**Background**

Fire-protection mains need shut-off valves that normally stand open. If someone starts to close one, the alarm panel must know at once. Installers want a hand-operated DN100 butterfly valve that reports this itself. It should be a middle-priced product, sold in quantities of 4,000 a year.

**Goals**

- Shut off water at 16 bar and up to 70 °C.
- Need no more than 200 N of hand force.
- Take at least 4 s to close, even in a hurry, to avoid water hammer, and no more than 20 s at an easy pace.
- Stay wherever it is left, against the flow.
- Show open or shut to a person 5 m away.
- Change over two separate 24 V, 0.5 A circuits, one for the panel and one for a local bell, within the first quarter of closing. Both clear at full open. The panel must also detect a broken wire.
- Travel 90°, with each end adjustable on site by 3° either way.
- Survive a 250 N pull by hand at the end of travel or on a jammed disc: nothing may break, and the valve must still work.
- Let a fitter renew the main seal with hand tools.

**Constraints**

- The gap between the pipe flanges is 52 mm (EN 558 series 20). The pipes are at least 100 mm inside and the flanges up to 230 mm across.
- Flange bolts are eight M16, on a 180 mm circle (PN16) or 190.5 mm (Class 150), with the nearest 22.5° either side of the valve's upright axis.
- The operator connection is ISO 5211 F07, so that a motor can be fitted later: four 9 mm holes on 70 mm and a 55 mm recess.
- Nothing may reach more than 300 mm above the pipe's axis or 180 mm to the side.
- Mass is at most 12 kg, for one fitter to lift.
- It stands outdoors in rain and needs an outside bonding terminal.
- The maker is an iron-valve foundry with a machine shop. It has no permanent dies for metal castings, and assembles by hand.

---

## What the main and the hand ask

The disc is 104 mm across, so 16 bar pushes it with 8,495 mm² × 1.6 MPa = 13.6 kN, or 6.8 kN on each of the two stem bearings next to it. I allow 50 N m to seat it; this estimate must be tested.

The overload is 250 N at the handwheel. It governs the stem, pins, key and gear teeth.

## Design decisions

**1. Hang a short ring on four slotted lugs.** The body is 52 mm wide and about 149 mm across. A full ring out to 230 mm with tapped holes would add about 8 kg and break the 12 kg limit, and each tapped hole would suit only one bolt circle. Slots 19 mm wide, with end centres at radii 81 and 97 mm, take bolts at 90 and 95.25 mm. The other four bolts pass outside the ring. Ductile iron is cast with its parting through the lugs.

**2. Make the seat the flange gasket too.** Separate gaskets would add two joints. A lining bonded into the body could not be renewed with hand tools. A loose EPDM sleeve suits 70 °C water and folds into the bore. Two tongues key it to a raised band in the body.

- The sleeve is 4.5 mm thick. The disc squeezes it by 0.5 mm, or 11%.
- Each face stands 1 mm proud, with a bead 1 mm higher. The flanges press about 6.5 cm³ of rubber aside. The tapered lip leaves 7.5 cm³ free in its recess, so the flanges can close on to the iron.
- The hub's flat ends squeeze two flats of the seat by 0.8 mm, which seals around the stem. An O-ring in the top bush is the second barrier. A groove in the top flange lets any leak out where it is seen.

**3. Drive the disc through a worm.** A lever needs 50 N m / 200 N = 250 mm, which exceeds the 180 mm side limit, and it shuts in one sweep. Plain spur gears would need a brake to hold the disc. A single-start worm on a sector of a 32-tooth wheel takes 90 × 32 / 360 = 8 turns.

Its lead angle is atan(6.3 / (π × 25.8)) = 4.4°. With greased friction of 0.1, the worm and its thrust washers pass on 0.077 / (0.185 + 0.074) = 30% of the work. Seating then takes 50 / (32 × 0.30) = 5.2 N m, or 68 N at the 77 mm rim radius. Bearing and seal drag should bring this to 80 to 100 N.

**4. Size the stem for a jammed disc.** The overload gives 250 N × 0.077 m × 32 × 0.30 = 185 N m at the stem; I use 190.

- At the pin holes a 16 mm stem has about 520 mm³ of torsional section: 190,000 / 520 = 365 MPa. Tempered 420 stainless with a yield of 650 MPa allows about 375 in shear. A 14 mm stem would see about 570 MPa and yield.
- Two taper pins share the torque. At the thinner shear plane each sees 95 N m / 16 mm = 5.9 kN on 29.6 mm², or 200 MPa. They can be knocked out to renew the seat. A parallel pin is only as tight as its hole; a taper pin is driven until it is tight, in a seat finished through hub and stem together.
- The 5 mm key carries about 30 kN on its flank in the stem, 31 × 2.55 mm, or 380 MPa.

**5. Let the sector wrap the worm.** A straight-toothed sector would touch at a point. The throated one bears along a line, at an estimated 600 MPa for 50 N m on one tooth. It is cast in pearlitic EN-GJS-700-2, whose surface starts to yield near 700 MPa. The worm is C45; its thread must be hardened, which isn't in the model yet.

**6. Put the stops on the gear.** Two M8 screws meet the sector's flanks 24.5 mm from the stem. The overload there is 190 N m / 24.5 mm = 7.8 kN. The screws stand 54 mm free of the wall and would buckle near 15 kN if pushed straight; bending by a flank 5° askew must still be worked out. Each screw adjusts its end by 5° either way.

**7. Take the signal from the gear's hub.** A switch on the handwheel would see eight turns, not one position. A cam on the hub holds two stacked, sealed changeover switches at full open. After a quarter of the travel it has dropped about 2.3 of its 2.5 mm under the rollers. The plate beneath has slots that shift the trip point by 1 mm either way. Each lug of the panel's switch has two leads, so its loop runs in and out and a break shows.

**8. Keep rain out and the position in sight.** The housing is an open tub under a flat cover, with seals at gear, shaft, joint and cable. A yellow ASA flag on the gear's hub stands 35 mm high and lies as the disc lies. An M6 screw in the front wall is the bonding terminal.

**9. Send the handwheel out sideways.** On top it would hide the flag. Its rim passes about 65 mm from the edge of the largest pipe flange, so knuckles stay clear.

## Making 4,000 a year

- **Body, housing, cover, handwheel:** sand cast, machined and epoxy coated. They need draft, fillets and 2 mm of stock on machined faces. The body's stepped stem bore is cut in one line from above.
- **Disc:** investment cast in 304-type stainless, which gives its thin edge and rib. The edge is then turned to a sphere and polished.
- **Sector gear:** sand cast, turned, hobbed by radial infeed, keyway broached.
- **Stem, input shaft, worm:** turned from bar; both shafts are ground after cross-drilling.
- **Bushes:** turned from bronze tube. **Thrust washers:** blanked from bronze strip.
- **Seat and flag:** moulded. **Gaskets:** die-cut sheet. **Switch plate:** laser cut.
- **Bought:** taper pins, spring pin, key, O-rings, shaft seal, switches, gland, label and fasteners.

## Assembly, from the bore outwards

1. Press the three bushes down on to their steps, the top one with its O-ring, and grease them.
2. Fold in the seat, push in the disc and pass the stem down through both.
3. With the disc shut, taper the pin holes through hub and stem together. Clear the chips, drive the pins and fit the key.
4. Set the housing on the top flange, lower in the gear and bolt up from below.
5. Lower the worm in front of the gear and slide it into the throat. Add washers, seal and shaft, pin the worm and pack with EP grease.
6. Set and lock the stops.
7. Fit the switch plate, earth lead, switches and gland.
8. Close the cover; add flag, handwheel, bonding screw and label.
9. Pressure-test shell and seat, and check both switches.

## Check against the brief

| Target | Verdict |
|---|---|
| 16 bar, 70 °C | To be tested |
| Hand force 200 N | To be tested; 80 to 100 N expected, and it depends on the grease |
| Closing in 4 to 20 s | To be tested; 8 turns take 5.3 s at 1.5 turns/s and 16 s at 0.5 |
| Stays where left | To be tested with flow and vibration; 4.4° lead |
| Seen at 5 m | To be tested; seen from the handwheel's side, its rim hides part of the flag, so the blade must be taller; 38 mm is left above it |
| Signal in first quarter | To be tested; about 1.3 turns of 8 expected |
| Two circuits, 24 V 0.5 A, break detected | Met; contacts rated 30 V 3 A, panel leads doubled |
| 90° travel, ends adjustable 3° | Met; 5° either way |
| 250 N overload | Not shown; see below |
| Seal renewed with hand tools | Met; pins drive out, seat is loose |
| 52 mm gap, both bolt circles, F07 | Met when bolted up; the flanges must open to 56 mm to let the seat in. F07 has four 9 mm holes on 70 mm and a 55 mm recess |
| Pipe at least 100 mm inside | Met; the open disc is about 90 mm wide where it leaves the body |
| 300 mm up, 180 mm sideways | Met; 269 mm at the top of the handwheel, and 160 mm |
| 12 kg | Met; about 10 kg |
| Rain | To be tested |
| Bonding terminal | Met; M6 screw in the front wall |
| Iron foundry, hand assembly | Met for the iron parts, all sand cast; the disc's casting must be bought in |
| Middle price | Not costed; needs quotes at 4,000 a year |

The overload is the weak spot. The stem has almost no margin at its pin holes, and bending by the water must still be added. One gear tooth carrying everything at its tip would see about 406 MPa at the root, against a yield of 420, so the pearlitic grade must be ordered and not plain ductile iron. Contact pressure grows with the square root of load, to about 1,170 MPa, so the flanks may be marked. This stays open: at a friction of 0.08 the drive passes on 35%, or 215 N m, which puts 413 MPa on the stem and 459 on the tooth, both past yield. A larger gear and stem would add mass and cost to every valve, so the handwheel should shrink first. A 110 mm rim cuts this to 154 N m, for an expected hand force of 112 to 140 N. The gear's flanks would still need hardening.

design.py (build123d, millimetres) builds the pieces and their assembly, and ends with product, the parts list, where each made piece names the folder of its shop programs. Part 1 of 2:

FILE: design.py
"""Wafer butterfly valve DN100 PN16 with a worm gearbox, flag and two signal switches; drawn shut."""
from math import acos, atan, cos, degrees, hypot, pi, radians, sin, tan

from build123d import *


STOCK = 2  # on the machined faces of sand castings
DRAFT, LEAD_IN = 1.5, 1  # LEAD_IN: the chamfer of a bore that takes a seal or a shoulder
PLAY, STEM_PLAY = 0.05, 0.1  # off each shaft that runs; the stem's bushes close by half of theirs when pressed in

# Body: the pipe runs along Y, the stem along Z
FACE_TO_FACE = 52  # EN 558 series 20, DN100
RING_R, RING_DRAFT = 74.5, 3
BAND_D, BAND_W, RECESS_D = 112, 40, 137  # the raised band that the seat laps
TONGUE_D, TONGUE_FROM, TONGUE_W = 118, 13, 4  # two tongues of the seat lie in grooves of the band
LUG_ANGLE, LUG_R, LUG_T = 22.5, 20, 12
SLOT_W, SLOT_FROM, SLOT_TO = 19, 81, 97  # M16 bolts of EN 1092 PN16 (circle 180) and Class 150 (190.5)
NECK_D, BOSS_END, WEB_END, WEB_TOP = 32, 89, 84, 106
PAD_W, PAD_Y, PAD_END = 34, 20.5, 85  # a lettering pad on each side of the neck
FLANGE_Z, FLANGE_D, FLANGE_T, BOLT_CIRCLE, BOLT_HOLE = 162, 90, 12, 70, 9  # ISO 5211 F07
PILOT_D, PILOT_DEPTH, PILOT_H = 55, 3, 2  # the recess of ISO 5211 F07, and the gearbox's spigot in it
WEEP_W = 5  # a groove from the recess to the rear lets a leak at the stem out
BACK_FACE_D = 53.5  # the flange is faced from below, outside this, for the bolts
BUSH_D, BUSH_L, BUSH_Z, BUSH_GRIP = 20, 16, -72.5, 0.06  # each bush is pressed down on to a step of the bore, and greased with silicone
NECK_BUSH_D, NECK_BUSH_L, NECK_BUSH_Z, NECK_BORE = 22, 20, 57.5, 22.5
TOP_BUSH_D, TOP_BUSH_L, TOP_BUSH_Z, STEM_GROOVE_D = 25, 24, 134.5, 20
BUSH_LEAD, BUSH_LEAD_L, DRILL_SLOPE = 0.5, 1.2, 0.6  # the steps are left by the drills' points

# Seat, disc and stem
SEAT_BORE, SEAT_MOUTH, SEAT_W, LIP_D = 103, 106, 54, 136
LIP_BACK_D = 126  # the lips taper in their recesses: room for the rubber that the pipe flanges press aside
SEAT_FLAT, SEAT_LAND, SEAT_HOLE = 49, 16, 15.4  # where hub and stem are sealed
BEAD_R, BEAD_AT = 1.5, 65.5
SQUEEZE, HUB_SQUEEZE = 0.5, 0.8  # a ninth of the rubber, under the disc's edge and under the ends of its hub
DISC_R, DISC_END = SEAT_BORE / 2 + SQUEEZE, SEAT_FLAT + HUB_SQUEEZE
DISC_T, EDGE_T, EDGE_FROM = 7, 4, 47.5
DISC_STOCK, EDGE_R, EDGE_BLEND = 0.5, 2.5, 1.5  # the edge is cast round, turned to a sphere and polished
HUB_D, COLLAR_D, COLLAR_L, COLLAR_R = 26, 28, 4, 2
RIB_W, RIB_H, RIB_END = 3.5, 12.5, 46
PIN_D, PIN_L, PIN_TAPER, PIN_ZS = 6, 30, 1 / 50, (20, 35)  # taper pins ISO 2339; their seats are finished through hub and stem together
PIN_GRIP = 0.02  # a pin is driven 1 further than it goes by hand
STEM_D, STEM_FROM, STEM_TO = 16, -71, 212
KEY_W, KEY_L, KEY_Z, KEYSEAT, KEYWAY = 5, 36, 190, 3, 2.3  # DIN 6885 A

# Gearbox: heights count from the top flange
BOX_W, BOX_FRONT, BOX_REAR, BOX_CORNER, BULGE_D, BOX_DRAFT = 86, -79, 82, 3, 95, 1.1
UNDERSIDE, JOINT_Z, CHIN_R, FOOT_D = 4.5, 49, 25, 91
WALL, FLOOR_Z, BAY_END, NICHE_W = 6, 12, 66, 28
POCKET_W, POCKET_FRONT = 41, -69  # the worm's pocket is packed with EP grease
BOLT_TAP_DEPTH, BOLT_CAP_D, BOLT_CAP_Z = 13.5, 13, 18.5  # the mounting bolts' holes are blind
THRUST_X, THRUST_FLOOR, THRUST_R, THRUST_L = 22, 17.8, 6, 28  # the floor holds the washers in line for the shaft
GEAR_SEAT_D, GEAR_SEAT_Z, SHELF_W, SHELF_FROM, SHELF_Z = 44, 22.5, 40, 50, 19
WORM_Y, WORM_Z = -45, 30
SEAL_D, SEAL_W, SEAL_X, SHAFT_BORE_END = 24, 7, -35.2, 36  # DIN 3760 seal 14 x 24 x 7
STOP_X, STOP_L, SPOT_D, GLAND_SPOT_D, SPOT_Y = 24.5, 80, 18, 24, 80
EARTH_X, EARTH_Y, EARTH_Z = -24.5, -77.3, 43  # outside terminal for a bonding lead
EARTH_SPOT_D, EARTH_DEPTH, SLEEVE_D, SLEEVE_L = 9, 11.5, 8, 8  # a sleeve under its head lets it be tightened, to 3 N m
CORNER_SCREWS = [(x, y) for x in (-34.5, 34.5) for y in (-66, 73.5)]
SIDE_SCREWS, SIDE_BOSS_D = [(-36.5, 22), (36.5, 22)], 12
COVER_SCREWS = CORNER_SCREWS + SIDE_SCREWS
COVER_TAP_DEPTH, SHELF_TAP_DEPTH = 14, 10
GASKET_T, GASKET_SET, COVER_T, COVER_HOLE, SUNK_D = 1, 0.8, 10, 5.5, 11.2  # sunk for ISO 10642 M5
COVER_PARTING, COVER_RECESS, COVER_BOSS_D, COVER_BORE, GROOVE_D, GROOVE_W = 8, 4, 52, 36.3, 40, 3.2
LABEL_W, LABEL_H, LABEL_T, LABEL_Y, LABEL_Z = 53, 30, 0.2, 51, 22.5

# Worm drive 32:1, right-handed: 8 turns and 80 to 100 N at the rim for 50 N m; its lead angle of 4.4 degrees holds the disc
MODULE, TEETH, PRESSURE, HELIX, BACKLASH, LEAD = 2, 32, 20, 4.4, 0.2, 6.3
PITCH_R = MODULE * TEETH / 2 / cos(radians(HELIX))
WORM_PITCH_R = -WORM_Y - PITCH_R
GEAR_R, THROAT_R = 35.5, WORM_PITCH_R - MODULE  # the rim is hollowed to wrap the worm
ROOT_RISE = 0.8  # the hob is a little larger than the worm, so the roots curve less than the flanks
GEAR_FACE, SECTOR_AT, FLANK, FLANK_R = 15, 225, 11, 6.5
JOURNAL_D, JOURNAL_Z, SHOULDER_Z, SPIGOT_D, GEAR_TOP = 32, -1, 49.2, 36, 64
JOURNAL_RING_Z, JOURNAL_GROOVE_D, JOURNAL_GROOVE_W = 3, 28.7, 2.7  # an O-ring shuts the gearbox from below
CAM_R, CAM_LOW, CAM_FROM, CAM_TO = 21, 18.5, 18, 138
WORM_D, WORM_ROOT, WORM_COLLAR, WORM_L = 29.8, 20.8, 20.4, 39.7
THREAD_L, THREAD_SLOPE, GROOVE_TIP = 22, 2, 1.4
WORM_PIN_D, WORM_PIN_L, WORM_PIN_X = 4, 20, 15.5
THRUST_D, THRUST_HOLE, THRUST_T = 24, 14.2, 2
SHAFT_D, SHAFT_END = 14, 34  # its inner end
SQUARE, SQUARE_L, SHAFT_TAP_DEPTH = 11, 20.7, 19  # the square ends inside the wheel's boss, so that the washer clamps it

# Handwheel: heights count outward from its parting
WHEEL_X, WHEEL_TURN = -141, 8
RIM_D, RIM_BORE, RIM_BACK, RIM_FRONT = 154, 122, -2.5, 18.5
BOSS_D, BOSS_BACK, BOSS_FRONT = 32, -19, 2
NAVE_D, SPOKES, SPOKE_W = 38, 3, 11.5
WASHER_D, WASHER_T = 30, 3

# Flag
FLAG_D, FLAG_WALL, FLAG_SKIRT, FLAG_H = 49, 3, 3.5, 35
BLADE_ROOT, BLADE_TIP = (44, 4.2), (37, 3)
FLAG_SCREWS, FLAG_HOLE, FLAG_TAP_DEPTH = [(0, -13), (0, 13)], 4.5, 12
FLAG_GASKET_D = 37  # shuts the gear's bore against rain

# Switches: sealed subminiature type, DIN 41635 B, with a roller lever and three solder lugs on the back
SWITCH_L, SWITCH_W, SWITCH_T, SWITCH_Y = 19.8, 10.2, 6.4, 31.8
SWITCH_HOLES, SWITCH_HOLE = [(x, SWITCH_Y + 2.2) for x in (-4.75, 4.75)], 2.35
PIVOT, PLUNGER, ROLLER_R, ROLLER_AT = (7.9, 26), (2.75, 25.3), 2.4, 105
TAB_XS, TAB_L = (8.3, -0.5, -7.8), 3.5  # common, normally open, normally closed
PLATE_W, PLATE_FROM, PLATE_TO, PLATE_T, PLATE_R, PLATE_HOLE = 39, 26, 63.5, 3, 3, 4.5
PLATE_SCREWS, PLATE_SHIFT = [(-14, 57), (14, 57)], 1  # slots beside the leads, to set the switches' trip point either way
CASE_EARTH, NOTCH_W, EARTH_FLAT_END = (0, 57), 11, 71  # the earth lead's own screw, in a notch of the plate, and the flat for its terminal

UP = (Align.CENTER, Align.CENTER, Align.MIN)
DOWN = (Align.CENTER, Align.CENTER, Align.MAX)


def polar(r, angle):
    return (r * cos(radians(angle)), r * sin(radians(angle)))


def slope(length, angle=DRAFT):
    return length * tan(radians(angle))


def pin_r(y):
    """A taper pin's radius at y; its thick end is in front."""
    return (PIN_D + (PIN_L / 2 - y) * PIN_TAPER) / 2


def throat_shift(height):
    """How much further out the teeth lie at a height over the worm's axis."""
    return hypot(WORM_PITCH_R, height) - WORM_PITCH_R


BOLTS = [polar(BOLT_CIRCLE / 2, 45 + 90 * k) for k in range(4)]
ROLLER = polar(CAM_LOW + ROLLER_R, ROLLER_AT)
SHAFT_FROM = WHEEL_X - BOSS_BACK - SQUARE_L
STEM_BORE = [(d, z + DRILL_SLOPE * (BUSH_LEAD - BUSH_GRIP / 2))  # each step, and where its cone begins
             for d, z in ((TOP_BUSH_D, TOP_BUSH_Z), (NECK_BORE, NECK_BUSH_Z + NECK_BUSH_L), (NECK_BUSH_D, NECK_BUSH_Z), (BUSH_D, BUSH_Z))]


def body_casting():
    """One half from the parting, mirrored."""
    half = FACE_TO_FACE / 2 + STOCK
    with BuildPart() as lugs:
        with BuildSketch(Plane.XZ) as web:
            arms = [90 * k + side * LUG_ANGLE for k in (1, 3) for side in (-1, 1)]
            for angle in arms:
                SlotCenterPoint(polar(RING_R, angle), polar(SLOT_TO, angle), 2 * LUG_R)
            with Locations((0, (WEB_TOP - WEB_END) / 2)):
                Rectangle(2 * polar(SLOT_TO, LUG_ANGLE)[1], WEB_TOP + WEB_END)
            Circle(BAND_D / 2 + 10)
            fillet([v for v in web.vertices() if abs(v.Y - WEB_TOP) < 0.01], 6)
            fillet([v for v in web.vertices() if abs(v.Y + WEB_END) < 0.01], 3)
            for angle in arms:
                SlotCenterPoint(polar((SLOT_FROM + SLOT_TO) / 2, angle), polar(SLOT_TO, angle), SLOT_W, mode=Mode.SUBTRACT)
        extrude(amount=LUG_T / 2, taper=2)
        fillet(lugs.faces().sort_by(Axis.Y)[0].edges(), 2)
    with BuildPart() as pad:
        with BuildSketch(Plane.XZ):
            with Locations((0, (PAD_END + FLANGE_Z) / 2)):
                SlotOverall(FLANGE_Z - PAD_END, PAD_W, rotation=90)
            with Locations((0, FLANGE_Z - PAD_W / 2)):
                Rectangle(PAD_W, PAD_W)
        extrude(amount=PAD_Y, taper=DRAFT)
        fillet(pad.faces().sort_by(Axis.Y)[0].edges(), 2)
    with BuildPart() as flange:
        with BuildSketch(Plane.XZ):
            with Locations((0, FLANGE_Z - FLANGE_T / 2)):
                Rectangle(FLANGE_D + 10, FLANGE_T + 2 * STOCK + 1)
        extrude(amount=FLANGE_D / 2 + 1, taper=DRAFT)
        Cylinder(FLANGE_D / 2, 2 * FLANGE_Z, align=UP, mode=Mode.INTERSECT)
    with BuildPart() as ring:
        with BuildSketch() as section:
            Polygon((0, -half), (RING_R - slope(half, RING_DRAFT), -half), (RING_R, 0), (0, 0), align=None)
            fillet(section.vertices().group_by(Axis.X)[1], 4)
        revolve(axis=Axis.Y)
    with BuildPart() as casting:
        with BuildSketch(Plane.XZ):
            with Locations((0, -BOSS_END)):
                Rectangle(2 * NECK_D, BOSS_END + WEB_TOP, align=(Align.CENTER, Align.MIN))
        extrude(amount=NECK_D, taper=DRAFT)
        Cylinder(NECK_D / 2, 2 * FLANGE_Z, mode=Mode.INTERSECT)
        fillet([e for e in casting.edges() if (e @ 0.5).Z < -RING_R and (e @ 0.5).Y < -1], 2.5)
        for part, blend in ((pad, 2), (flange, 2.5), (ring, 3), (lugs, 1.8)):
            add(part.part)
            fillet([e for e in casting.edges(Select.NEW) if (e @ 0.5).Y < -0.01], blend)
        with BuildSketch() as bore:
            band, lip, step = BAND_D / 2 - STOCK - 0.5, RECESS_D / 2 - STOCK - 0.5, BAND_W / 2 + STOCK
            Polygon((0, 0), (0, -half), (lip + 0.5, -half), (lip, -step), (band + slope(step), -step), (band, 0), align=None)
            fillet(bore.vertices().group_by(Axis.Y)[1].sort_by(Axis.X)[0], 3)
            fillet(bore.vertices().group_by(Axis.Y)[1].sort_by(Axis.X)[-1], 3)
        revolve(axis=Axis.Y, mode=Mode.SUBTRACT)
        mirror(about=Plane.XZ)
    return casting.part


def make_body():
    with BuildPart() as body:
        add(body_casting())
        with BuildSketch():
            face = FACE_TO_FACE / 2
            Polygon((0, 0), (BAND_D / 2, 0), (BAND_D / 2, BAND_W / 2), (RECESS_D / 2, BAND_W / 2), (RECESS_D / 2, face),
                    (RING_R, face), (RING_R, face + 5), (0, face + 5), align=None)
            with Locations((0, TONGUE_FROM)):
                Rectangle(TONGUE_D / 2, TONGUE_W, align=Align.MIN)
            mirror(about=Plane.XZ)
        revolve(axis=Axis.Y, mode=Mode.SUBTRACT)
        split(bisect_by=Plane.XY.offset(FLANGE_Z), keep=Keep.BOTTOM)
        with BuildSketch(Plane.XY.offset(FLANGE_Z - FLANGE_T)):
            Circle(FLANGE_D)
            Circle(BACK_FACE_D / 2, mode=Mode.SUBTRACT)
        extrude(amount=-5, mode=Mode.SUBTRACT)
        for d, z in STEM_BORE:
            with Locations((0, 0, z)):
                Cylinder(d / 2, FLANGE_Z - z, align=UP, mode=Mode.SUBTRACT)
                Cone(0, d / 2, DRILL_SLOPE * d / 2, align=DOWN, mode=Mode.SUBTRACT)
        with Locations((0, 0, FLANGE_Z)):
            Cylinder(PILOT_D / 2, PILOT_DEPTH, align=DOWN, mode=Mode.SUBTRACT)
            Box(WEEP_W, FLANGE_D, PILOT_DEPTH, align=(Align.CENTER, Align.MIN, Align.MAX), mode=Mode.SUBTRACT)
            with Locations(*BOLTS):
                Cylinder(BOLT_HOLE / 2, FLANGE_T, align=DOWN, mode=Mode.SUBTRACT)
    return body.part


def make_seat():
    """A soft sleeve, keyed to the band by two tongues; its lips lie behind the band and are the gaskets of the pipe flanges."""
    with BuildPart() as seat:
        with BuildSketch() as section:
            bore, face = SEAT_BORE / 2, SEAT_W / 2
            Polygon((bore, 0), (BAND_D / 2, 0), (BAND_D / 2, BAND_W / 2), (LIP_BACK_D / 2, BAND_W / 2), (LIP_D / 2, FACE_TO_FACE / 2),
                    (LIP_D / 2, face), (SEAT_MOUTH / 2, face), (bore, BAND_W / 2), align=None)
            fillet(section.vertices().group_by(Axis.Y)[-1], 0.8)
            with Locations((bore + 1, TONGUE_FROM)):
                Rectangle(TONGUE_D / 2 - bore - 1, TONGUE_W, align=Align.MIN)
            with Locations((BEAD_AT, face - 0.5)):
                Circle(BEAD_R)
            mirror(about=Plane.XZ)
        revolve(axis=Axis.Y)
        with BuildSketch(Plane.YZ):  # flats on which the ends of the disc's hub seal
            Polygon((-SEAT_LAND, SEAT_FLAT), (SEAT_LAND, SEAT_FLAT), (SEAT_LAND + 6, bore + 0.5), (-SEAT_LAND - 6, bore + 0.5), align=None)
            mirror(about=Plane.XZ)
        extrude(amount=SEAT_LAND + 0.5, both=True)
        Cylinder(SEAT_HOLE / 2, LIP_D, mode=Mode.SUBTRACT)
    return seat.part


def disc_form(turned=False):
    """The casting; turned: with its edge brought to the sphere and blended."""
    end, neck = DISC_END + DISC_STOCK, DISC_END - COLLAR_L
    with BuildPart() as form:
        with BuildSketch() as plate:
            rim, edge = DISC_R + DISC_STOCK, (EDGE_T - DISC_STOCK * (DISC_T - EDGE_T) / (DISC_R - EDGE_FROM)) / 2
            Polygon((0, 0), (rim, 0), (rim, edge), (EDGE_FROM, DISC_T / 2), (0, DISC_T / 2), align=None)
            mirror(about=Plane.XZ)
            fillet(plate.vertices().group_by(Axis.X)[-1], EDGE_R)
            if turned:
                Circle(DISC_R, mode=Mode.INTERSECT)
                fillet([v for v in plate.vertices() if v.X > DISC_R - 0.1 and abs(v.Y) > 1], EDGE_BLEND)
        revolve(axis=Axis.Y)
        with BuildSketch() as hub:
            Circle(HUB_D / 2)
            Rectangle(HUB_D + 8, DISC_T - 0.4)
            fillet([v for v in hub.vertices() if abs(v.X) < HUB_D / 2 and abs(v.Y) > 1], 4)
        extrude(amount=neck - 1, both=True)
        with BuildSketch(Plane.XZ) as collar:
            Polygon((0, neck - 3), (HUB_D / 2 - 0.5, neck - 3), (COLLAR_D / 2, neck), (COLLAR_D / 2, end), (0, end), align=None)
            fillet(collar.vertices().sort_by_distance((COLLAR_D, end, 0))[0], COLLAR_R)
            mirror(about=Plane.XZ)
        revolve(axis=Axis.Z)
        with BuildPart() as rib:
            with BuildSketch():
                Polygon((RIB_END, -DISC_T / 2), (RIB_END, DISC_T / 2), (0, RIB_H), (-RIB_END, DISC_T / 2), (-RIB_END, -DISC_T / 2), (0, -RIB_H), align=None)
            extrude(amount=RIB_W / 2, both=True)
            fillet([e for e in rib.edges() if e.length > RIB_END], 1.5)
        fillet(form.edges(Select.NEW), 0.8)
        Box(3 * DISC_R, 3 * DISC_R, 2 * (DISC_END if turned else end), mode=Mode.INTERSECT)
    return form.part


def pin_seats():
    with BuildPart() as seats:
        with Locations(*[Plane.XZ * Pos(0, z) for z in PIN_ZS]):
            Cone(pin_r(PIN_L / 2) - PIN_GRIP / 2, pin_r(-PIN_L / 2) - PIN_GRIP / 2, PIN_L)
    return seats.part


def make_disc():
    with BuildPart() as disc:
        add(disc_form(turned=True))
        Hole(STEM_D / 2)
        add(pin_seats(), mode=Mode.SUBTRACT)
    return disc.part


def make_stem():
    with BuildPart() as stem:
        with Locations((0, 0, STEM_FROM)):
            Cylinder((STEM_D - STEM_PLAY) / 2, STEM_TO - STEM_FROM, align=UP)
        chamfer(stem.edges().filter_by(GeomType.CIRCLE), 1)
        add(pin_seats(), mode=Mode.SUBTRACT)
        with BuildSketch(Plane.YZ.offset(STEM_D / 2 - KEYSEAT)):
            with Locations((0, KEY_Z)):
                SlotOverall(KEY_L, KEY_W, rotation=90)
        extrude(amount=KEY_W, mode=Mode.SUBTRACT)
    return stem.part


def make_bush(d=BUSH_D, length=BUSH_L):
    with BuildPart() as bush:
        with BuildSketch(Plane.XZ):
            r, bore = (d + BUSH_GRIP) / 2, STEM_D / 2
            Polygon((bore, 0), (r - BUSH_LEAD, 0), (r, BUSH_LEAD_L), (r, length - BUSH_LEAD_L), (r - BUSH_LEAD, length), (bore, length), align=None)
        revolve(axis=Axis.Z)
    return bush.part


def make_neck_bush():
    return make_bush(NECK_BUSH_D, NECK_BUSH_L)


def make_top_bush():
    """It carries the stem's O-ring."""
    with BuildPart() as bush:
        add(make_bush(TOP_BUSH_D, TOP_BUSH_L))
        with Locations((0, 0, TOP_BUSH_L / 2)):
            Cylinder(STEM_GROOVE_D / 2, GROOVE_W, mode=Mode.SUBTRACT)
    return bush.part


def box_outline():
    with BuildSketch() as outline:
        with Locations((0, (BOX_FRONT + BOX_REAR) / 2)):
            RectangleRounded(BOX_W, BOX_REAR - BOX_FRONT, BOX_CORNER)
        Circle(BULGE_D / 2)
        fillet([v for v in outline.vertices() if 1 < abs(v.Y) < BULGE_D / 2], 8)
    return outline.sketch


def room_outline():
    """Worm pocket, gear room, switch bay and the niche for the gland."""
    with BuildSketch() as outline:
        Circle(BULGE_D / 2 - WALL)
        Rectangle(BOX_W - 2 * WALL, BAY_END, align=(Align.CENTER, Align.MIN))
        Rectangle(NICHE_W, BOX_REAR - WALL - 3, align=(Align.CENTER, Align.MIN))
        Rectangle(POCKET_W, -POCKET_FRONT, align=(Align.CENTER, Align.MAX))
        fillet([v for v in outline.vertices() if v.Y > BAY_END - 1 and abs(v.X) < NICHE_W], 3.4)
        fillet([v for v in outline.vertices() if v.Y < -1 or v.Y > BAY_END - 1 and abs(v.X) > NICHE_W], 7)
        with Locations(*SIDE_SCREWS):
            Circle(SIDE_BOSS_D / 2, mode=Mode.SUBTRACT)
        fillet([v for v in outline.vertices() if 1 < v.Y < SHELF_FROM and abs(v.X) > BOX_W / 2 - WALL - 1], 4)
    return outline.sketch


def housing_form():
    top = JOINT_Z + STOCK
    with BuildPart() as form:
        with BuildSketch(Plane.XY.offset(top)):
            with Locations((0, (BOX_FRONT + BOX_REAR) / 2)):
                Rectangle(BOX_W, BOX_REAR - BOX_FRONT)
        extrude(amount=UNDERSIDE - top, taper=BOX_DRAFT)
        fillet(form.edges().group_by(Axis.Z)[0].sort_by(Axis.Y)[0], CHIN_R)
        fillet([e for e in form.edges() if e.center().Z < top - 1], BOX_CORNER)
        with BuildSketch(Plane.XZ):
            Polygon((0, -PILOT_H - STOCK), (FOOT_D / 2, -PILOT_H - STOCK), (BULGE_D / 2, top), (0, top), align=None)
        revolve(axis=Axis.Z)
        fillet([e for e in form.edges(Select.NEW) if (e @ 0.5).Z < top - 1], 3)
    return form.part

def housing_room():
    """The cored room, with the gear's seat, the switch plate's shelf and the bolts' caps standing on its floor."""
    top = JOINT_Z + STOCK
    with BuildPart() as cap:
        with BuildSketch(Plane.XZ) as section:
            r, floor = BOLT_CAP_D / 2, FLOOR_Z - 0.1
            Polygon((0, 0), (r + 3, 0), (r + 3, floor), (r + slope(BOLT_CAP_Z - floor, 3), floor), (r, BOLT_CAP_Z), (0, BOLT_CAP_Z), align=None)
            fillet([v for v in section.vertices() if r - 1 < v.X < r + 1], 2.2)
        revolve(axis=Axis.Z)
    with BuildPart() as room:
        with BuildSketch(Plane.XY.offset(top)):
            add(room_outline())
        extrude(amount=FLOOR_Z - top, taper=DRAFT)
        fillet(room.faces().sort_by(Axis.Z)[0].edges(), 2.5)
        with BuildSketch(Plane.YZ) as side:
            with Locations((POCKET_FRONT - 1, FLOOR_Z - 1)):
                Rectangle(200, 100, align=Align.MIN)
            fillet(side.vertices().sort_by_distance((0, 0, 0))[0], CHIN_R - WALL)
        extrude(amount=BOX_W, both=True, mode=Mode.INTERSECT)
        with BuildSketch(Plane.XY.offset(GEAR_SEAT_Z + STOCK)):
            Circle(GEAR_SEAT_D / 2 - 0.5)
        extrude(amount=-GEAR_SEAT_Z, taper=-2, mode=Mode.SUBTRACT)
        fillet(room.edges(Select.NEW), 3)
        with BuildSketch(Plane.XY.offset(SHELF_Z + STOCK)):
            with Locations((0, SHELF_FROM + 20)):
                RectangleRounded(SHELF_W, 40, 4)
        extrude(amount=-SHELF_Z, taper=-3, mode=Mode.SUBTRACT)
        fillet(room.edges(Select.NEW), 2)
        with Locations(*BOLTS):
            add(cap.part, mode=Mode.SUBTRACT)
    return room.part


def make_housing():
    with BuildPart() as housing:
        add(housing_form())
        add(housing_room(), mode=Mode.SUBTRACT)
        Box(300, 300, JOINT_Z, align=UP, mode=Mode.INTERSECT)
        Cylinder((PILOT_D - STEM_PLAY) / 2, PILOT_H, align=DOWN)
        with Locations((0, 0, GEAR_SEAT_Z)):
            Cylinder(GEAR_SEAT_D / 2, 5, align=UP, mode=Mode.SUBTRACT)
            CounterSinkHole(JOURNAL_D / 2, JOURNAL_D / 2 + LEAD_IN, counter_sink_angle=90)
        with BuildSketch(Plane.XY.offset(SHELF_Z)):
            with Locations((0, (SHELF_FROM - 8 + BAY_END - 1) / 2)):
                RectangleRounded(SHELF_W + 12, BAY_END - 1 - SHELF_FROM + 8, THRUST_R)
            SlotCenterPoint(CASE_EARTH, (0, EARTH_FLAT_END - THRUST_R), 2 * THRUST_R)
        extrude(amount=JOINT_Z, mode=Mode.SUBTRACT)
        with BuildSketch(Plane.XY.offset(THRUST_FLOOR)):
            with Locations(*[(side * (THRUST_X - THRUST_R), WORM_Y) for side in (-1, 1)]):
                SlotCenterToCenter(THRUST_L, 2 * THRUST_R, rotation=90)
        extrude(amount=JOINT_Z, mode=Mode.SUBTRACT)
        with Locations(*BOLTS):
            Cylinder(8 / 2, BOLT_TAP_DEPTH, align=UP, mode=Mode.SUBTRACT)
        with Locations(*[(x, y, JOINT_Z) for x, y in COVER_SCREWS]):
            Cylinder(5 / 2, COVER_TAP_DEPTH, align=DOWN, mode=Mode.SUBTRACT)
        with Locations(*[(x, y, SHELF_Z) for x, y in (*PLATE_SCREWS, CASE_EARTH)]):
            Cylinder(4 / 2, SHELF_TAP_DEPTH, align=DOWN, mode=Mode.SUBTRACT)
        with Locations(Plane.YZ * Pos(WORM_Y, WORM_Z)):
            with Locations((0, 0, SHAFT_BORE_END)):
                Cylinder(SHAFT_D / 2, BOX_W, align=DOWN, mode=Mode.SUBTRACT)
            with Locations(Pos(0, 0, -BOX_W / 2) * Rot(180, 0, 0)):
                CounterSinkHole(SEAL_D / 2, SEAL_D / 2 + LEAD_IN, BOX_W / 2 + SEAL_X, counter_sink_angle=90)
        for x, thread, spot in ((-STOP_X, 8, SPOT_D), (STOP_X, 8, SPOT_D), (0, 16, GLAND_SPOT_D)):
            with Locations(Plane.XZ.offset(-SPOT_Y) * Pos(x, WORM_Z)):
                Cylinder(spot / 2, 5, align=DOWN, mode=Mode.SUBTRACT)
                Cylinder(thread / 2, SPOT_Y - BAY_END + 3, align=UP, mode=Mode.SUBTRACT)
        with Locations(Plane.XZ.offset(-EARTH_Y) * Pos(EARTH_X, EARTH_Z)):
            Cylinder(EARTH_SPOT_D / 2, 5, align=UP, mode=Mode.SUBTRACT)
            Cylinder(6 / 2, EARTH_DEPTH, align=DOWN, mode=Mode.SUBTRACT)
    return housing.part


def make_gasket():
    with BuildPart() as gasket:
        with BuildSketch():
            add(box_outline())
            add(room_outline(), mode=Mode.SUBTRACT)
            with Locations(*COVER_SCREWS):
                Circle(COVER_HOLE / 2, mode=Mode.SUBTRACT)
        extrude(amount=GASKET_T)
    return gasket.part


def cover_casting():
    with BuildPart() as casting:
        for end in (-STOCK, COVER_T):
            with BuildSketch(Plane.XY.offset(COVER_PARTING)):
                add(box_outline())
            extrude(amount=end - COVER_PARTING, taper=DRAFT)
        fillet(casting.faces().sort_by(Axis.Z)[-1].edges(), 1.5)
        with BuildPart(mode=Mode.SUBTRACT) as recess:
            with BuildSketch(Plane.XY.offset(-STOCK)):
                add(room_outline())
                Circle(COVER_BOSS_D / 2, mode=Mode.SUBTRACT)
            extrude(amount=COVER_RECESS + STOCK, taper=3)
            fillet(recess.faces().sort_by(Axis.Z)[-1].edges(), 2.5)
    return casting.part


def make_cover():
    with BuildPart() as cover:
        add(cover_casting())
        split(bisect_by=Plane.XY)
        with Locations(Rot(180, 0, 0)):
            CounterSinkHole(COVER_BORE / 2, COVER_BORE / 2 + LEAD_IN, counter_sink_angle=90)
        with Locations((0, 0, COVER_T / 2)):
            Cylinder(GROOVE_D / 2, GROOVE_W, mode=Mode.SUBTRACT)
        with Locations(*[(x, y, COVER_T) for x, y in COVER_SCREWS]):
            CounterSinkHole(COVER_HOLE / 2, SUNK_D / 2, counter_sink_angle=90)
    return cover.part


def cam_outline():
    """Round, but for the low run between two tangent ramps on which the switches are released."""
    ramp = degrees(acos(CAM_LOW / CAM_R))
    with BuildSketch() as cam:
        with BuildLine():
            low = CenterArc((0, 0), CAM_LOW, CAM_FROM + ramp, CAM_TO - CAM_FROM - 2 * ramp)
            high = CenterArc((0, 0), CAM_R, CAM_TO, 360 + CAM_FROM - CAM_TO)
            Line(low @ 1, high @ 0)
            Line(high @ 1, low @ 0)
        make_face()
    return cam.sketch


def sector_outline():
    """The toothed quarter, widened by FLANK at each side, with the cam behind it."""
    with BuildSketch() as sector:
        with Locations((FLANK, FLANK)):
            Rectangle(60, 60, align=Align.MAX)
        Circle(GEAR_R, mode=Mode.INTERSECT)
        add(cam_outline())
        fillet([v for v in sector.vertices() if abs(max(v.X, v.Y) - FLANK) < 0.01 and hypot(v.X, v.Y) < CAM_R + 1], FLANK_R)
    return sector.sketch


def tooth_gap(shift):
    """One gap between involute teeth, centred on +X, with the hob held further out by shift."""
    angle = atan(tan(radians(PRESSURE)) / cos(radians(HELIX)))
    base, root, tip = PITCH_R * cos(angle), PITCH_R - 1.25 * MODULE + ROOT_RISE * shift, GEAR_R + 0.5
    involute = lambda r: tan(acos(min(base / r, 1))) - acos(min(base / r, 1))
    half = lambda r: degrees(pi / 2 / TEETH + (BACKLASH / 2 - shift * tan(angle)) / PITCH_R + involute(r) - involute(PITCH_R))
    radii = [root + (tip - root) * k / 8 for k in range(9)]
    with BuildSketch() as gap:
        with BuildLine():
            flank = Spline([polar(r, half(r)) for r in radii])
            mirror(about=Plane.XZ)
            ThreePointArc(flank @ 0, (root, 0), polar(root, -half(root)))
            Line(flank @ 1, polar(tip, -half(tip)))
        make_face()
    return gap.sketch


def make_sector_gear():
    """A throated worm wheel, keyed to the stem; its two flanks meet the stop screws, its cam presses the switches at full open."""
    with BuildPart() as gap:
        for k in range(-2, 3):
            height = k * (GEAR_FACE + 1) / 4
            with BuildSketch(Plane.XY.offset(WORM_Z + height)):
                add(tooth_gap(throat_shift(height)), rotation=degrees(LEAD / 2 / pi * atan(height / WORM_PITCH_R) / PITCH_R))
        loft()
    with BuildPart() as gear:
        with BuildSketch(Plane.XY.offset(GEAR_SEAT_Z)):
            add(sector_outline())
        extrude(amount=GEAR_FACE)
        with Locations((0, 0, WORM_Z)):
            Torus(-WORM_Y, THROAT_R, rotation=(0, 0, 45), mode=Mode.SUBTRACT)
        with PolarLocations(0, 13, SECTOR_AT - 6 * 360 / TEETH, 13 * 360 / TEETH):
            add(gap.part, mode=Mode.SUBTRACT)
        with BuildSketch(Plane.XY.offset(GEAR_SEAT_Z + GEAR_FACE)):
            add(cam_outline())
        extrude(amount=SHOULDER_Z - GEAR_SEAT_Z - GEAR_FACE)
        with Locations((0, 0, JOURNAL_Z)):
            Cylinder((JOURNAL_D - PLAY) / 2, GEAR_SEAT_Z - JOURNAL_Z, align=UP)
        with Locations((0, 0, SHOULDER_Z)):
            Cylinder(SPIGOT_D / 2, GEAR_TOP - SHOULDER_Z, align=UP)
        ends = gear.edges().group_by(Axis.Z)
        chamfer(ends[0] + ends[-1], 1)
        with Locations((0, 0, JOURNAL_RING_Z)):
            Cylinder(JOURNAL_D / 2, JOURNAL_GROOVE_W, mode=Mode.SUBTRACT)
            Cylinder(JOURNAL_GROOVE_D / 2, JOURNAL_GROOVE_W)
        Hole(STEM_D / 2)
        Box(STEM_D / 2 + KEYWAY, KEY_W, 2 * GEAR_TOP, align=(Align.MIN, Align.CENTER, Align.CENTER), mode=Mode.SUBTRACT)
        with Locations(*[(x, y, GEAR_TOP) for x, y in FLAG_SCREWS]):
            Cylinder(4 / 2, FLAG_TAP_DEPTH, align=DOWN, mode=Mode.SUBTRACT)
    return gear.part


def make_worm():
    depth = (WORM_D - WORM_ROOT) / 2
    with BuildPart() as groove:
        with BuildSketch(Plane.XZ):
            wide = GROOVE_TIP / 2 + slope(depth + 0.5, PRESSURE)
            Polygon((WORM_ROOT / 2, -GROOVE_TIP / 2), (WORM_D / 2 + 0.5, -wide), (WORM_D / 2 + 0.5, wide), (WORM_ROOT / 2, GROOVE_TIP / 2), align=None)
        sweep(path=Helix(LEAD, LEAD, WORM_D / 2, mode=Mode.PRIVATE), is_frenet=True)
    with BuildPart() as worm:
        with BuildSketch(Plane.XZ):
            Polygon((SHAFT_D / 2, 0), (WORM_D / 2, 0), (WORM_D / 2, THREAD_L / 2 - THREAD_SLOPE), (WORM_COLLAR / 2, THREAD_L / 2),
                    (WORM_COLLAR / 2, WORM_L / 2), (SHAFT_D / 2, WORM_L / 2), align=None)
            mirror(about=Plane.XZ)
        revolve(axis=Axis.Z)
        for turn in range(-3, 3):
            add(Pos(0, 0, (turn - WHEEL_TURN / 360) * LEAD) * groove.part, mode=Mode.SUBTRACT)
        with Locations(Plane.XZ * Pos(0, WORM_PIN_X)):
            Hole(WORM_PIN_D / 2)
    return worm.part


def make_thrust_washer():
    with BuildPart() as washer:
        Cylinder(THRUST_D / 2, THRUST_T, align=UP)
        Hole(THRUST_HOLE / 2)
    return washer.part


def make_input_shaft():
    with BuildPart() as shaft:
        with Locations((0, 0, SHAFT_FROM)):
            Cylinder((SHAFT_D - PLAY) / 2, SHAFT_END - SHAFT_FROM, align=UP)
        chamfer(shaft.edges().filter_by(GeomType.CIRCLE), 1)
        with BuildSketch(Plane.XY.offset(SHAFT_FROM)):
            Circle(SHAFT_D)
            Rectangle(SQUARE - PLAY, SQUARE - PLAY, mode=Mode.SUBTRACT)
        extrude(amount=SQUARE_L, mode=Mode.SUBTRACT)
        with Locations((0, 0, SHAFT_FROM)):
            Cylinder(6 / 2, SHAFT_TAP_DEPTH, align=UP, mode=Mode.SUBTRACT)
        with Locations(Plane.XZ * Pos(0, WORM_PIN_X)):
            Hole(WORM_PIN_D / 2)
    return shaft.part


def handwheel_casting():
    """A dished wheel with three windows, drafted both ways from the parting."""
    with BuildSketch() as windows:
        Circle(RIM_BORE / 2)
        Circle(NAVE_D / 2, mode=Mode.SUBTRACT)
        with PolarLocations(RIM_BORE / 4, SPOKES):
            Rectangle(RIM_BORE / 2 + 4, SPOKE_W, mode=Mode.SUBTRACT)
        fillet(windows.vertices(), 3)
    with BuildPart() as casting:
        with BuildSketch(Plane.XZ) as section:
            boss, rim, brim = BOSS_D / 2, RIM_D / 2, RIM_BORE / 2 + 2.5
            Polygon((0, BOSS_BACK - STOCK), (boss - 0.5, BOSS_BACK - STOCK), (boss, BOSS_BACK + 1.5), (brim, RIM_BACK),
                    (rim - slope(-RIM_BACK, 2), RIM_BACK), (rim, 0), (rim - slope(RIM_FRONT, 2), RIM_FRONT), (brim, RIM_FRONT),
                    (boss, BOSS_FRONT - 1), (boss - 0.3, BOSS_FRONT + STOCK), (0, BOSS_FRONT + STOCK), align=None)
            fillet([v for v in section.vertices() if v.X > boss + 1 and v.Y], 2.4)
        revolve(axis=Axis.Z)
        for side in (1, -1):
            for window in windows.faces():
                extrude(window, amount=side * 25, taper=-2, mode=Mode.SUBTRACT)
        fillet([e for e in casting.edges() if NAVE_D / 2 - 1 < hypot((e @ 0.5).X, (e @ 0.5).Y) < brim - 1.2 and min(abs((e @ t).Z) for t in (0, 1)) > 1], 1.4)
    return casting.part


def make_handwheel():
    with BuildPart() as wheel:
        add(handwheel_casting())
        with Locations((0, 0, BOSS_FRONT), Pos(0, 0, BOSS_BACK) * Rot(180, 0, 0)):
            Cylinder(BOSS_D / 2 + 0.5, 5, align=UP, mode=Mode.SUBTRACT)
        Box(SQUARE, SQUARE, 100, mode=Mode.SUBTRACT)
    return wheel.part


def make_flag():
    """The blade stands as the disc does; the skirt keeps rain off the gear's spigot."""
    with BuildPart() as flag:
        with BuildSketch(Plane.XY.offset(-FLAG_SKIRT)):
            Circle(FLAG_D / 2)
        extrude(amount=FLAG_SKIRT + FLAG_WALL, taper=3)
        fillet(flag.edges().sort_by(Axis.Z)[-1], 1)
        with BuildSketch(Plane.XY.offset(-FLAG_SKIRT)):
            Circle(FLAG_D / 2 - FLAG_WALL)
        extrude(amount=FLAG_SKIRT, taper=3, mode=Mode.SUBTRACT)
        fillet(flag.edges().filter_by_position(Axis.Z, -0.1, 0.1), 1)
        with BuildPart() as blade:
            for z, size in ((FLAG_WALL, BLADE_ROOT), (FLAG_H, BLADE_TIP)):
                with BuildSketch(Plane.XY.offset(z)):
                    Rectangle(*size)
            loft(ruled=True)
            fillet([e for e in blade.edges() if e.center().Z > FLAG_WALL + 1], 1)
        fillet([e for e in flag.edges().filter_by_position(Axis.Z, FLAG_WALL - 0.1, FLAG_WALL + 0.1) if e.length < FLAG_D], 0.8)
        with Locations(*FLAG_SCREWS):
            Hole(FLAG_HOLE / 2)
    return flag.part


def make_flag_gasket():
    with BuildPart() as gasket:
        Cylinder(FLAG_GASKET_D / 2, GASKET_T, align=UP)
        with Locations(*FLAG_SCREWS):
            Hole(FLAG_HOLE / 2)
    return gasket.part


def make_switch_plate():
    with BuildPart() as plate:
        with BuildSketch():
            with Locations((0, (PLATE_FROM + PLATE_TO) / 2)):
                RectangleRounded(PLATE_W, PLATE_TO - PLATE_FROM, PLATE_R)
            with Locations(*PLATE_SCREWS):
                SlotCenterToCenter(2 * PLATE_SHIFT, PLATE_HOLE, rotation=90, mode=Mode.SUBTRACT)
            SlotCenterPoint((0, PLATE_TO), CASE_EARTH, NOTCH_W, mode=Mode.SUBTRACT)
            with Locations(*SWITCH_HOLES):
                Circle(2 / 2, mode=Mode.SUBTRACT)
        extrude(amount=PLATE_T)
    return plate.part


# Bought parts
def make_disc_pin():
    with BuildPart() as pin:
        Cone(pin_r(-PIN_L / 2), pin_r(PIN_L / 2), PIN_L)
        fillet(pin.edges().filter_by(GeomType.CIRCLE), 1.5)
    return pin.part


def make_switch():
    with BuildPart() as switch:
        with BuildSketch():
            with Locations((0, SWITCH_Y)):
                RectangleRounded(SWITCH_L, SWITCH_W, 0.5)
            with Locations((PIVOT[0], PIVOT[1] + 0.5)):
                RectangleRounded(3, 3.6, 1)
            with Locations(*SWITCH_HOLES):
                Circle(SWITCH_HOLE / 2, mode=Mode.SUBTRACT)
        extrude(amount=SWITCH_T)
        with Locations((PIVOT[0], PIVOT[1] - 1, SWITCH_T / 2)):
            Box(6, 4, 3.8, mode=Mode.SUBTRACT)
        with Locations(PIVOT):
            Hole(1.1 / 2)
        with Locations((*PLUNGER, SWITCH_T / 2)):
            Box(1.8, 2, 2.8, align=(Align.CENTER, Align.MIN, Align.CENTER))
        with Locations(*[(x, SWITCH_Y + (SWITCH_W + TAB_L) / 2, SWITCH_T / 2) for x in TAB_XS]):
            Box(0.5, TAB_L, 2.8)
    return switch.part


def make_switch_lever():
    with BuildPart() as lever:
        with BuildSketch(Plane.XY.offset(SWITCH_T / 2)):
            arm = Vector(ROLLER) + Vector(0, 2)
            SlotCenterPoint((Vector(PIVOT) + arm) / 2, PIVOT, 0.6)
            with Locations(PIVOT):
                Circle(0.8)
            with Locations(ROLLER):
                Circle(ROLLER_R)
        extrude(amount=1.8, both=True)
        with Locations(PIVOT):
            Cylinder(0.5, SWITCH_T, align=UP)
    return lever.part


def make_screw(d, length, head):
    """head: "hex", "flange", "pan", "sunk" or "set"; the shank points to -Z."""
    with BuildPart() as screw:
        Cylinder(d / 2, length, align=DOWN)
        chamfer(screw.edges().sort_by(Axis.Z)[0], min(0.12 * d, 0.6))
        if head in ("hex", "flange"):
            flats, high = {6: (10, 4), 8: (13, 5.3)}[d]
            add(make_nut(0, flats, high + 2.6 * (head == "flange")))
        if head == "flange":
            Cylinder(14.2 / 2, 1.1, align=UP)
            with Locations((0, 0, 1.1)):
                Cone(14.2 / 2, 10 / 2, 1, align=UP)
        if head == "pan":
            across, high = {2: (4, 1.6), 4: (8, 3.1)}[d]
            Cylinder(across / 2, high, align=UP)
            fillet(screw.edges().sort_by(Axis.Z)[-1], high / 2)
            with Locations((0, 0, high), Pos(0, 0, high) * Rot(0, 0, 90)):
                Box(d, d / 5, high / 2, align=DOWN, mode=Mode.SUBTRACT)
        if head == "sunk":
            Cone(d / 2, 1.12 * d, 0.62 * d, align=DOWN)
        if head in ("sunk", "set"):
            with BuildSketch():
                RegularPolygon({5: 3, 8: 4}[d] / 2, 6, major_radius=False)
            extrude(amount=-3, mode=Mode.SUBTRACT)
    return screw.part


def make_nut(d, flats, high):
    with BuildPart() as nut:
        Cylinder(flats * 0.58, high, align=UP)
        chamfer(nut.edges().filter_by(GeomType.CIRCLE), flats * 0.07)
        with BuildSketch():
            RegularPolygon(flats / 2, 6, major_radius=False)
        extrude(amount=high, mode=Mode.INTERSECT)
        if d:
            Hole(d / 2)
    return nut.part


def make_washer(bore, outside, thick, gap=0):
    with BuildPart() as washer:
        Cylinder(outside / 2, thick, align=UP)
        Hole(bore / 2)
        if gap:
            Box(outside, gap, 3 * thick, rotation=(25, 0, 0), align=(Align.MIN, Align.CENTER, Align.CENTER), mode=Mode.SUBTRACT)
    return washer.part


def make_spring_pin():
    with BuildPart() as pin:
        Cylinder(WORM_PIN_D / 2, WORM_PIN_L, align=UP)
        chamfer(pin.edges().filter_by(GeomType.CIRCLE), 0.3)
        Hole(WORM_PIN_D / 2 - 0.8)
        Box(0.3, WORM_PIN_D, WORM_PIN_L, align=(Align.CENTER, Align.MIN, Align.MIN), mode=Mode.SUBTRACT)
    return pin.part


def make_key():
    with BuildPart() as key:
        with BuildSketch(Plane.YZ):
            SlotOverall(KEY_L, KEY_W, rotation=90)
        extrude(amount=KEY_W)
    return key.part


def make_o_ring(bore, cord):
    with BuildPart() as ring:
        Torus((bore + cord) / 2, cord / 2)
    return ring.part


def make_shaft_seal():
    with BuildPart() as seal:
        with BuildSketch(Plane.XZ):
            lip, rim = SHAFT_D / 2 - 0.2, SEAL_D / 2 + 0.1
            Polygon((lip, 0), (rim, 0), (rim, SEAL_W), (rim - 1.5, SEAL_W), (rim - 2, SEAL_W - 1), (lip + 2, SEAL_W - 1), (lip, SEAL_W), align=None)
        revolve(axis=Axis.Z)
    return seal.part


def make_gland():
    with BuildPart() as gland:
        Cylinder(21.2 / 2, 25, align=UP)
        fillet(gland.edges().sort_by(Axis.Z)[-1], 3)
        Cylinder(15, 7, align=UP, mode=Mode.SUBTRACT)
        add(make_nut(0, 19, 3.5))
        with Locations((0, 0, 7)):
            Cylinder(16 / 2, 15, align=DOWN)
        Hole(8 / 2)
    return gland.part


def make_label():
    with BuildPart() as label:
        with BuildSketch():
            RectangleRounded(LABEL_W, LABEL_H, 1)
        extrude(amount=LABEL_T)
    return label.part


if __name__ == "__main__":
    AXIS_Z = SLOT_TO * cos(radians(LUG_ANGLE)) + LUG_R
    TOP = AXIS_Z + FLANGE_Z
    COVER_Z, FLAG_Z, SWITCH_Z = JOINT_Z + GASKET_SET, GEAR_TOP + GASKET_SET, SHELF_Z + PLATE_T
    valve, box = Pos(0, 0, AXIS_Z), Pos(0, 0, TOP)
    drive = box * Pos(0, WORM_Y, WORM_Z) * Rot(0, 90, 0) * Rot(0, 0, -90 - WHEEL_TURN)  # its Z runs along the input shaft
    wheel = drive * Pos(0, 0, WHEEL_X) * Rot(180, 0, 0)
    rear, earth = Rot(-90, 0, 0), box * Pos(EARTH_X, EARTH_Y, EARTH_Z) * Rot(90, 0, 0)
    label_x = -BOX_W / 2 + slope(JOINT_Z + STOCK - LABEL_Z, BOX_DRAFT)
    disc_pin, thrust_washer = make_disc_pin(), make_thrust_washer()

    bolt, washer, spring_washer = make_screw(8, 25, "hex"), make_washer(8.4, 16, 1.6), make_washer(8.1, 14.8, 2, gap=0.6)
    stop_screw, locknut, cover_screw = make_screw(8, STOP_L, "set"), make_nut(8, 13, 6.5), make_screw(5, 20, "sunk")
    flag_screw, plate_screw, switch_screw = make_screw(4, 10, "pan"), make_screw(4, 8, "pan"), make_screw(2, 16, "pan")
    switch, lever = make_switch(), make_switch_lever()

    assembly = Compound(children=[
        valve * make_body(),  # Body-1
        valve * make_seat(),  # Seat-1
        valve * make_disc(),  # Disc-1
        valve * make_stem(),  # Stem-1
        valve * Pos(0, 0, BUSH_Z) * make_bush(),  # Bush-1
        valve * Pos(0, 0, NECK_BUSH_Z) * make_neck_bush(),  # Neck bush-1
        valve * Pos(0, 0, TOP_BUSH_Z) * make_top_bush(),  # Top bush-1
        valve * Pos(0, 0, TOP_BUSH_Z + TOP_BUSH_L / 2) * make_o_ring(15.5, 2.5),  # Stem O-ring-1
        *[valve * Pos(0, 0, z) * rear * disc_pin for z in PIN_ZS],  # Disc pin
        valve * Pos(STEM_D / 2 - KEYSEAT, 0, KEY_Z) * make_key(),  # Key-1
        *[box * Pos(x, y, -FLANGE_T - 1.6) * washer for x, y in BOLTS],  # Washer
        *[box * Pos(x, y, -FLANGE_T - 3.6) * spring_washer for x, y in BOLTS],  # Spring washer
        *[box * Pos(x, y, -FLANGE_T - 3.6) * Rot(180, 0, 0) * bolt for x, y in BOLTS],  # Mounting bolt
        box * make_housing(),  # Housing-1
        box * make_sector_gear(),  # Sector gear-1
        box * Pos(0, 0, JOURNAL_RING_Z) * make_o_ring(28, 2),  # Journal O-ring-1
        drive * make_worm(),  # Worm-1
        *[drive * Pos(0, 0, x) * thrust_washer for x in (-THRUST_X, THRUST_X - THRUST_T)],  # Thrust washer
        drive * make_input_shaft(),  # Input shaft-1
        drive * Pos(0, -WORM_PIN_L / 2, WORM_PIN_X) * rear * make_spring_pin(),  # Worm pin-1
        drive * Pos(0, 0, SEAL_X) * Rot(180, 0, 0) * make_shaft_seal(),  # Shaft seal-1
        wheel * Rot(0, 0, 90) * make_handwheel(),  # Handwheel-1
        wheel * Pos(0, 0, BOSS_FRONT) * make_washer(6.4, WASHER_D, WASHER_T),  # Wheel washer-1
        wheel * Pos(0, 0, BOSS_FRONT + WASHER_T) * make_screw(6, 16, "hex"),  # Wheel screw-1
        *[box * Pos(x, FLANK + STOP_L, WORM_Z) * rear * stop_screw for x in (-STOP_X, STOP_X)],  # Stop screw
        *[box * Pos(x, SPOT_Y, WORM_Z) * rear * locknut for x in (-STOP_X, STOP_X)],  # Locknut
        box * Pos(0, 0, SHELF_Z) * make_switch_plate(),  # Switch plate-1
        *[box * Pos(x, y, SWITCH_Z) * plate_screw for x, y in PLATE_SCREWS],  # Plate screw
        box * Pos(*CASE_EARTH, SHELF_Z) * make_washer(4.3, 8, 0.8),  # Ring terminal-1
        box * Pos(*CASE_EARTH, SHELF_Z + 0.8) * plate_screw,  # Case earth screw-1
        *[box * Pos(0, 0, SWITCH_Z + k * SWITCH_T) * switch for k in range(2)],  # Switch
        *[box * Pos(0, 0, SWITCH_Z + k * SWITCH_T) * lever for k in range(2)],  # Switch lever
        *[box * Pos(x, y, SWITCH_Z + 2 * SWITCH_T) * switch_screw for x, y in SWITCH_HOLES],  # Switch screw
        box * Pos(0, SPOT_Y, WORM_Z) * rear * make_washer(16, 22, GASKET_T),  # Gland washer-1
        box * Pos(0, SPOT_Y + GASKET_SET, WORM_Z) * rear * make_gland(),  # Cable gland-1
        earth * make_washer(6.2, SLEEVE_D, SLEEVE_L),  # Earth sleeve-1
        earth * Pos(0, 0, SLEEVE_L) * make_screw(6, 16, "flange"),  # Earth screw-1
        box * Pos(0, 0, JOINT_Z) * make_gasket(),  # Gasket-1
        box * Pos(0, 0, COVER_Z) * make_cover(),  # Cover-1
        box * Pos(0, 0, COVER_Z + COVER_T / 2) * make_o_ring(35.5, 2.5),  # Hub O-ring-1
        *[box * Pos(x, y, COVER_Z + COVER_T) * cover_screw for x, y in COVER_SCREWS],  # Cover screw
        box * Pos(0, 0, GEAR_TOP) * make_flag_gasket(),  # Flag gasket-1
        box * Pos(0, 0, FLAG_Z) * make_flag(),  # Flag-1
        *[box * Pos(x, y, FLAG_Z + FLAG_WALL) * flag_screw for x, y in FLAG_SCREWS],  # Flag screw
        box * Pos(label_x, LABEL_Y, LABEL_Z) * Rot(0, -90 - BOX_DRAFT, 0) * Rot(0, 0, 90) * make_label(),  # Label-1
    ])

    def made(name, material, finish, **more):
        return {name: {"folder": name.lower().replace(" ", "_"), "material": material, "finish": finish, **more}}

    def each(name, count):
        return [f"{name}-{k + 1}" for k in range(count)]

    def lead(colour, *start):
        """From a terminal to the cable's end in the gland; at a switch it is soldered and sleeved."""
        return {"d": 1.4, "finish": f"{colour} plastic", "through": [["frame", start, [0, 1, 0]], ["frame", [start[0] / 5, SPOT_Y - 8, TOP + WORM_Z], [0, 1, 0]]]}

    RED, ZINC = "#cf1218 paint", "zinc steel"
    SWITCH = "sealed subminiature changeover microswitch with roller lever and solder lugs, IP67, 30 V 3 A"
    TURNS = 90 * TEETH
    tab_y = SWITCH_Y + SWITCH_W / 2 + TAB_L
    above, below, front, behind, left = [0, 0, 1], [0, 0, -1], [0, -1, 0], [0, 1, 0], [-1, 0, 0]
    product = {
        "name": "Wafer butterfly valve DN100 PN16 with signal gearbox",
        "yearly": 4000,
        "pieces": {
            **made("Body", "ductile iron", RED),
            **made("Seat", "rubber EPDM", "black rubber"),
            **made("Disc", "stainless steel 304", "stainless steel"),  # its casting grade CF8
            **made("Stem", "stainless steel 420", "stainless steel"),  # bar bought quenched and tempered, yield 650
            **made("Bush", "phosphor bronze", "bronze"),
            **made("Neck bush", "phosphor bronze", "bronze"),
            **made("Top bush", "phosphor bronze", "bronze"),
            **made("Housing", "ductile iron", RED),
            **made("Cover", "ductile iron", RED),
            **made("Gasket", "rubber NBR", "black rubber"),
            **made("Sector gear", "ductile iron", "cast iron"),  # the pearlitic gear grade EN-GJS-700-2, yield 420 as cast
            **made("Worm", "steel C45", "steel"),
            **made("Thrust washer", "phosphor bronze", "bronze"),
            **made("Input shaft", "stainless steel 303", "stainless steel"),  # cold-drawn bar, yield 400
            **made("Handwheel", "cast iron", RED),
            **made("Flag", "ASA", "#f5c400 plastic"),
            **made("Flag gasket", "rubber NBR", "black rubber"),
            **made("Switch plate", "galvanised steel DX51D", ZINC),
            "Disc pin": {"bought": "taper pin ISO 2339 A 6 x 30, stainless, quenched and tempered", "material": "stainless steel 420", "finish": "stainless steel", "grams": 7},
            "Stem O-ring": {"bought": "ORING 15.5x2.5", "material": "rubber EPDM"},
            "Hub O-ring": {"bought": "ORING 35.5x2.5", "material": "rubber NBR"},
            "Journal O-ring": {"bought": "ORING 28x2", "material": "rubber NBR"},
            "Shaft seal": {"bought": "lip seal DIN 3760 14 x 24 x 7", "material": "rubber NBR", "finish": "black rubber", "grams": 4},
            "Worm pin": {"bought": "slotted spring pin ISO 8752 4 x 20", "material": "spring steel", "finish": "blackened steel", "grams": 1.3},
            "Key": {"bought": "parallel key DIN 6885 A 5 x 5 x 36", "material": "steel C45", "finish": "steel", "grams": 7},
            "Mounting bolt": {"bought": "ISO4017 M8x25"},
            "Washer": {"bought": "ISO7089 M8"},
            "Spring washer": {"bought": "spring washer DIN 127 B 8", "material": "spring steel", "finish": ZINC, "grams": 2},
            "Wheel washer": {"bought": "large washer 6.4 x 30 x 3", "material": "mild steel S235", "finish": ZINC, "grams": 16},
            "Wheel screw": {"bought": "ISO4017 M6x16"},  # with a locking patch, as have the flag, plate and switch screws
            "Stop screw": {"bought": "socket set screw DIN 913 M8 x 80", "material": "bolt steel 23MnB4", "finish": ZINC, "grams": 25,
                           "threads": [{"male": True, "d": 8, "pitch": 1.25, "from": [0, 0, 0], "to": [0, 0, -STOP_L]}]},
            "Locknut": {"bought": "sealing locknut M8 with polyamide ring", "material": "bolt steel 23MnB4", "finish": ZINC, "grams": 5,
                        "threads": [{"male": False, "d": 8, "pitch": 1.25, "from": [0, 0, 0], "to": [0, 0, 6.5]}]},
            "Cover screw": {"bought": "ISO10642 M5x20", "finish": ZINC},
            "Flag screw": {"bought": "ISO7045 M4x10"},
            "Plate screw": {"bought": "ISO7045 M4x8"},
            "Case earth screw": {"bought": "ISO7045 M4x8"},
            "Ring terminal": {"bought": "crimp ring terminal M4", "material": "copper", "finish": "tin", "grams": 0.25},  # without its barrel
            "Switch screw": {"bought": "ISO7045 M2x16"},
            "Earth screw": {"bought": "hexagon flange screw DIN 6921 M6 x 16", "material": "bolt steel 23MnB4", "finish": ZINC, "grams": 7,
                            "threads": [{"male": True, "d": 6, "pitch": 1, "from": [0, 0, 0], "to": [0, 0, -16]}]},
            "Earth sleeve": {"bought": "spacer sleeve 6.2 x 8 x 8", "material": "mild steel S235", "finish": ZINC, "grams": 1},
            "Switch": {"bought": SWITCH, "material": "PBT-GF30", "finish": "black plastic", "grams": 2},
            "Switch lever": {"bought": SWITCH, "material": "stainless steel 304", "finish": "stainless steel", "grams": 0.4},
            "Cable gland": {"bought": "GLAND M16"},
            "Gland washer": {"bought": "sealing washer 16 x 22 x 1", "material": "rubber NBR", "finish": "black rubber", "grams": 0.3},
            "Label": {"bought": "self-adhesive polyester label 53 x 30", "material": "PET", "finish": "white plastic", "grams": 0.4},
        },
        "bodies": {
            "frame": ["Body-1"],
            "disc": ["Disc-1", "Stem-1", *each("Disc pin", 2), "Key-1", "Sector gear-1", "Journal O-ring-1", "Flag gasket-1", "Flag-1", *each("Flag screw", 2)],
            "wheel": ["Input shaft-1", "Worm-1", "Worm pin-1", "Handwheel-1", "Wheel washer-1", "Wheel screw-1"],
            "alarm lever": ["Switch lever-1"],
            "bell lever": ["Switch lever-2"],
        },
        "joins": [
            *[[bush, "Body-1", "press"] for bush in ("Bush-1", "Neck bush-1", "Top bush-1")],
            *[[pin, part, "press"] for pin in each("Disc pin", 2) for part in ("Stem-1", "Disc-1")],  # the tapers also seal their holes
            *[["Worm pin-1", part, "press"] for part in ("Worm-1", "Input shaft-1")],  # drawn closed; it is 4.5 across when free
            ["Shaft seal-1", "Housing-1", "press"],
            ["Label-1", "Housing-1", "glue"],
        ],
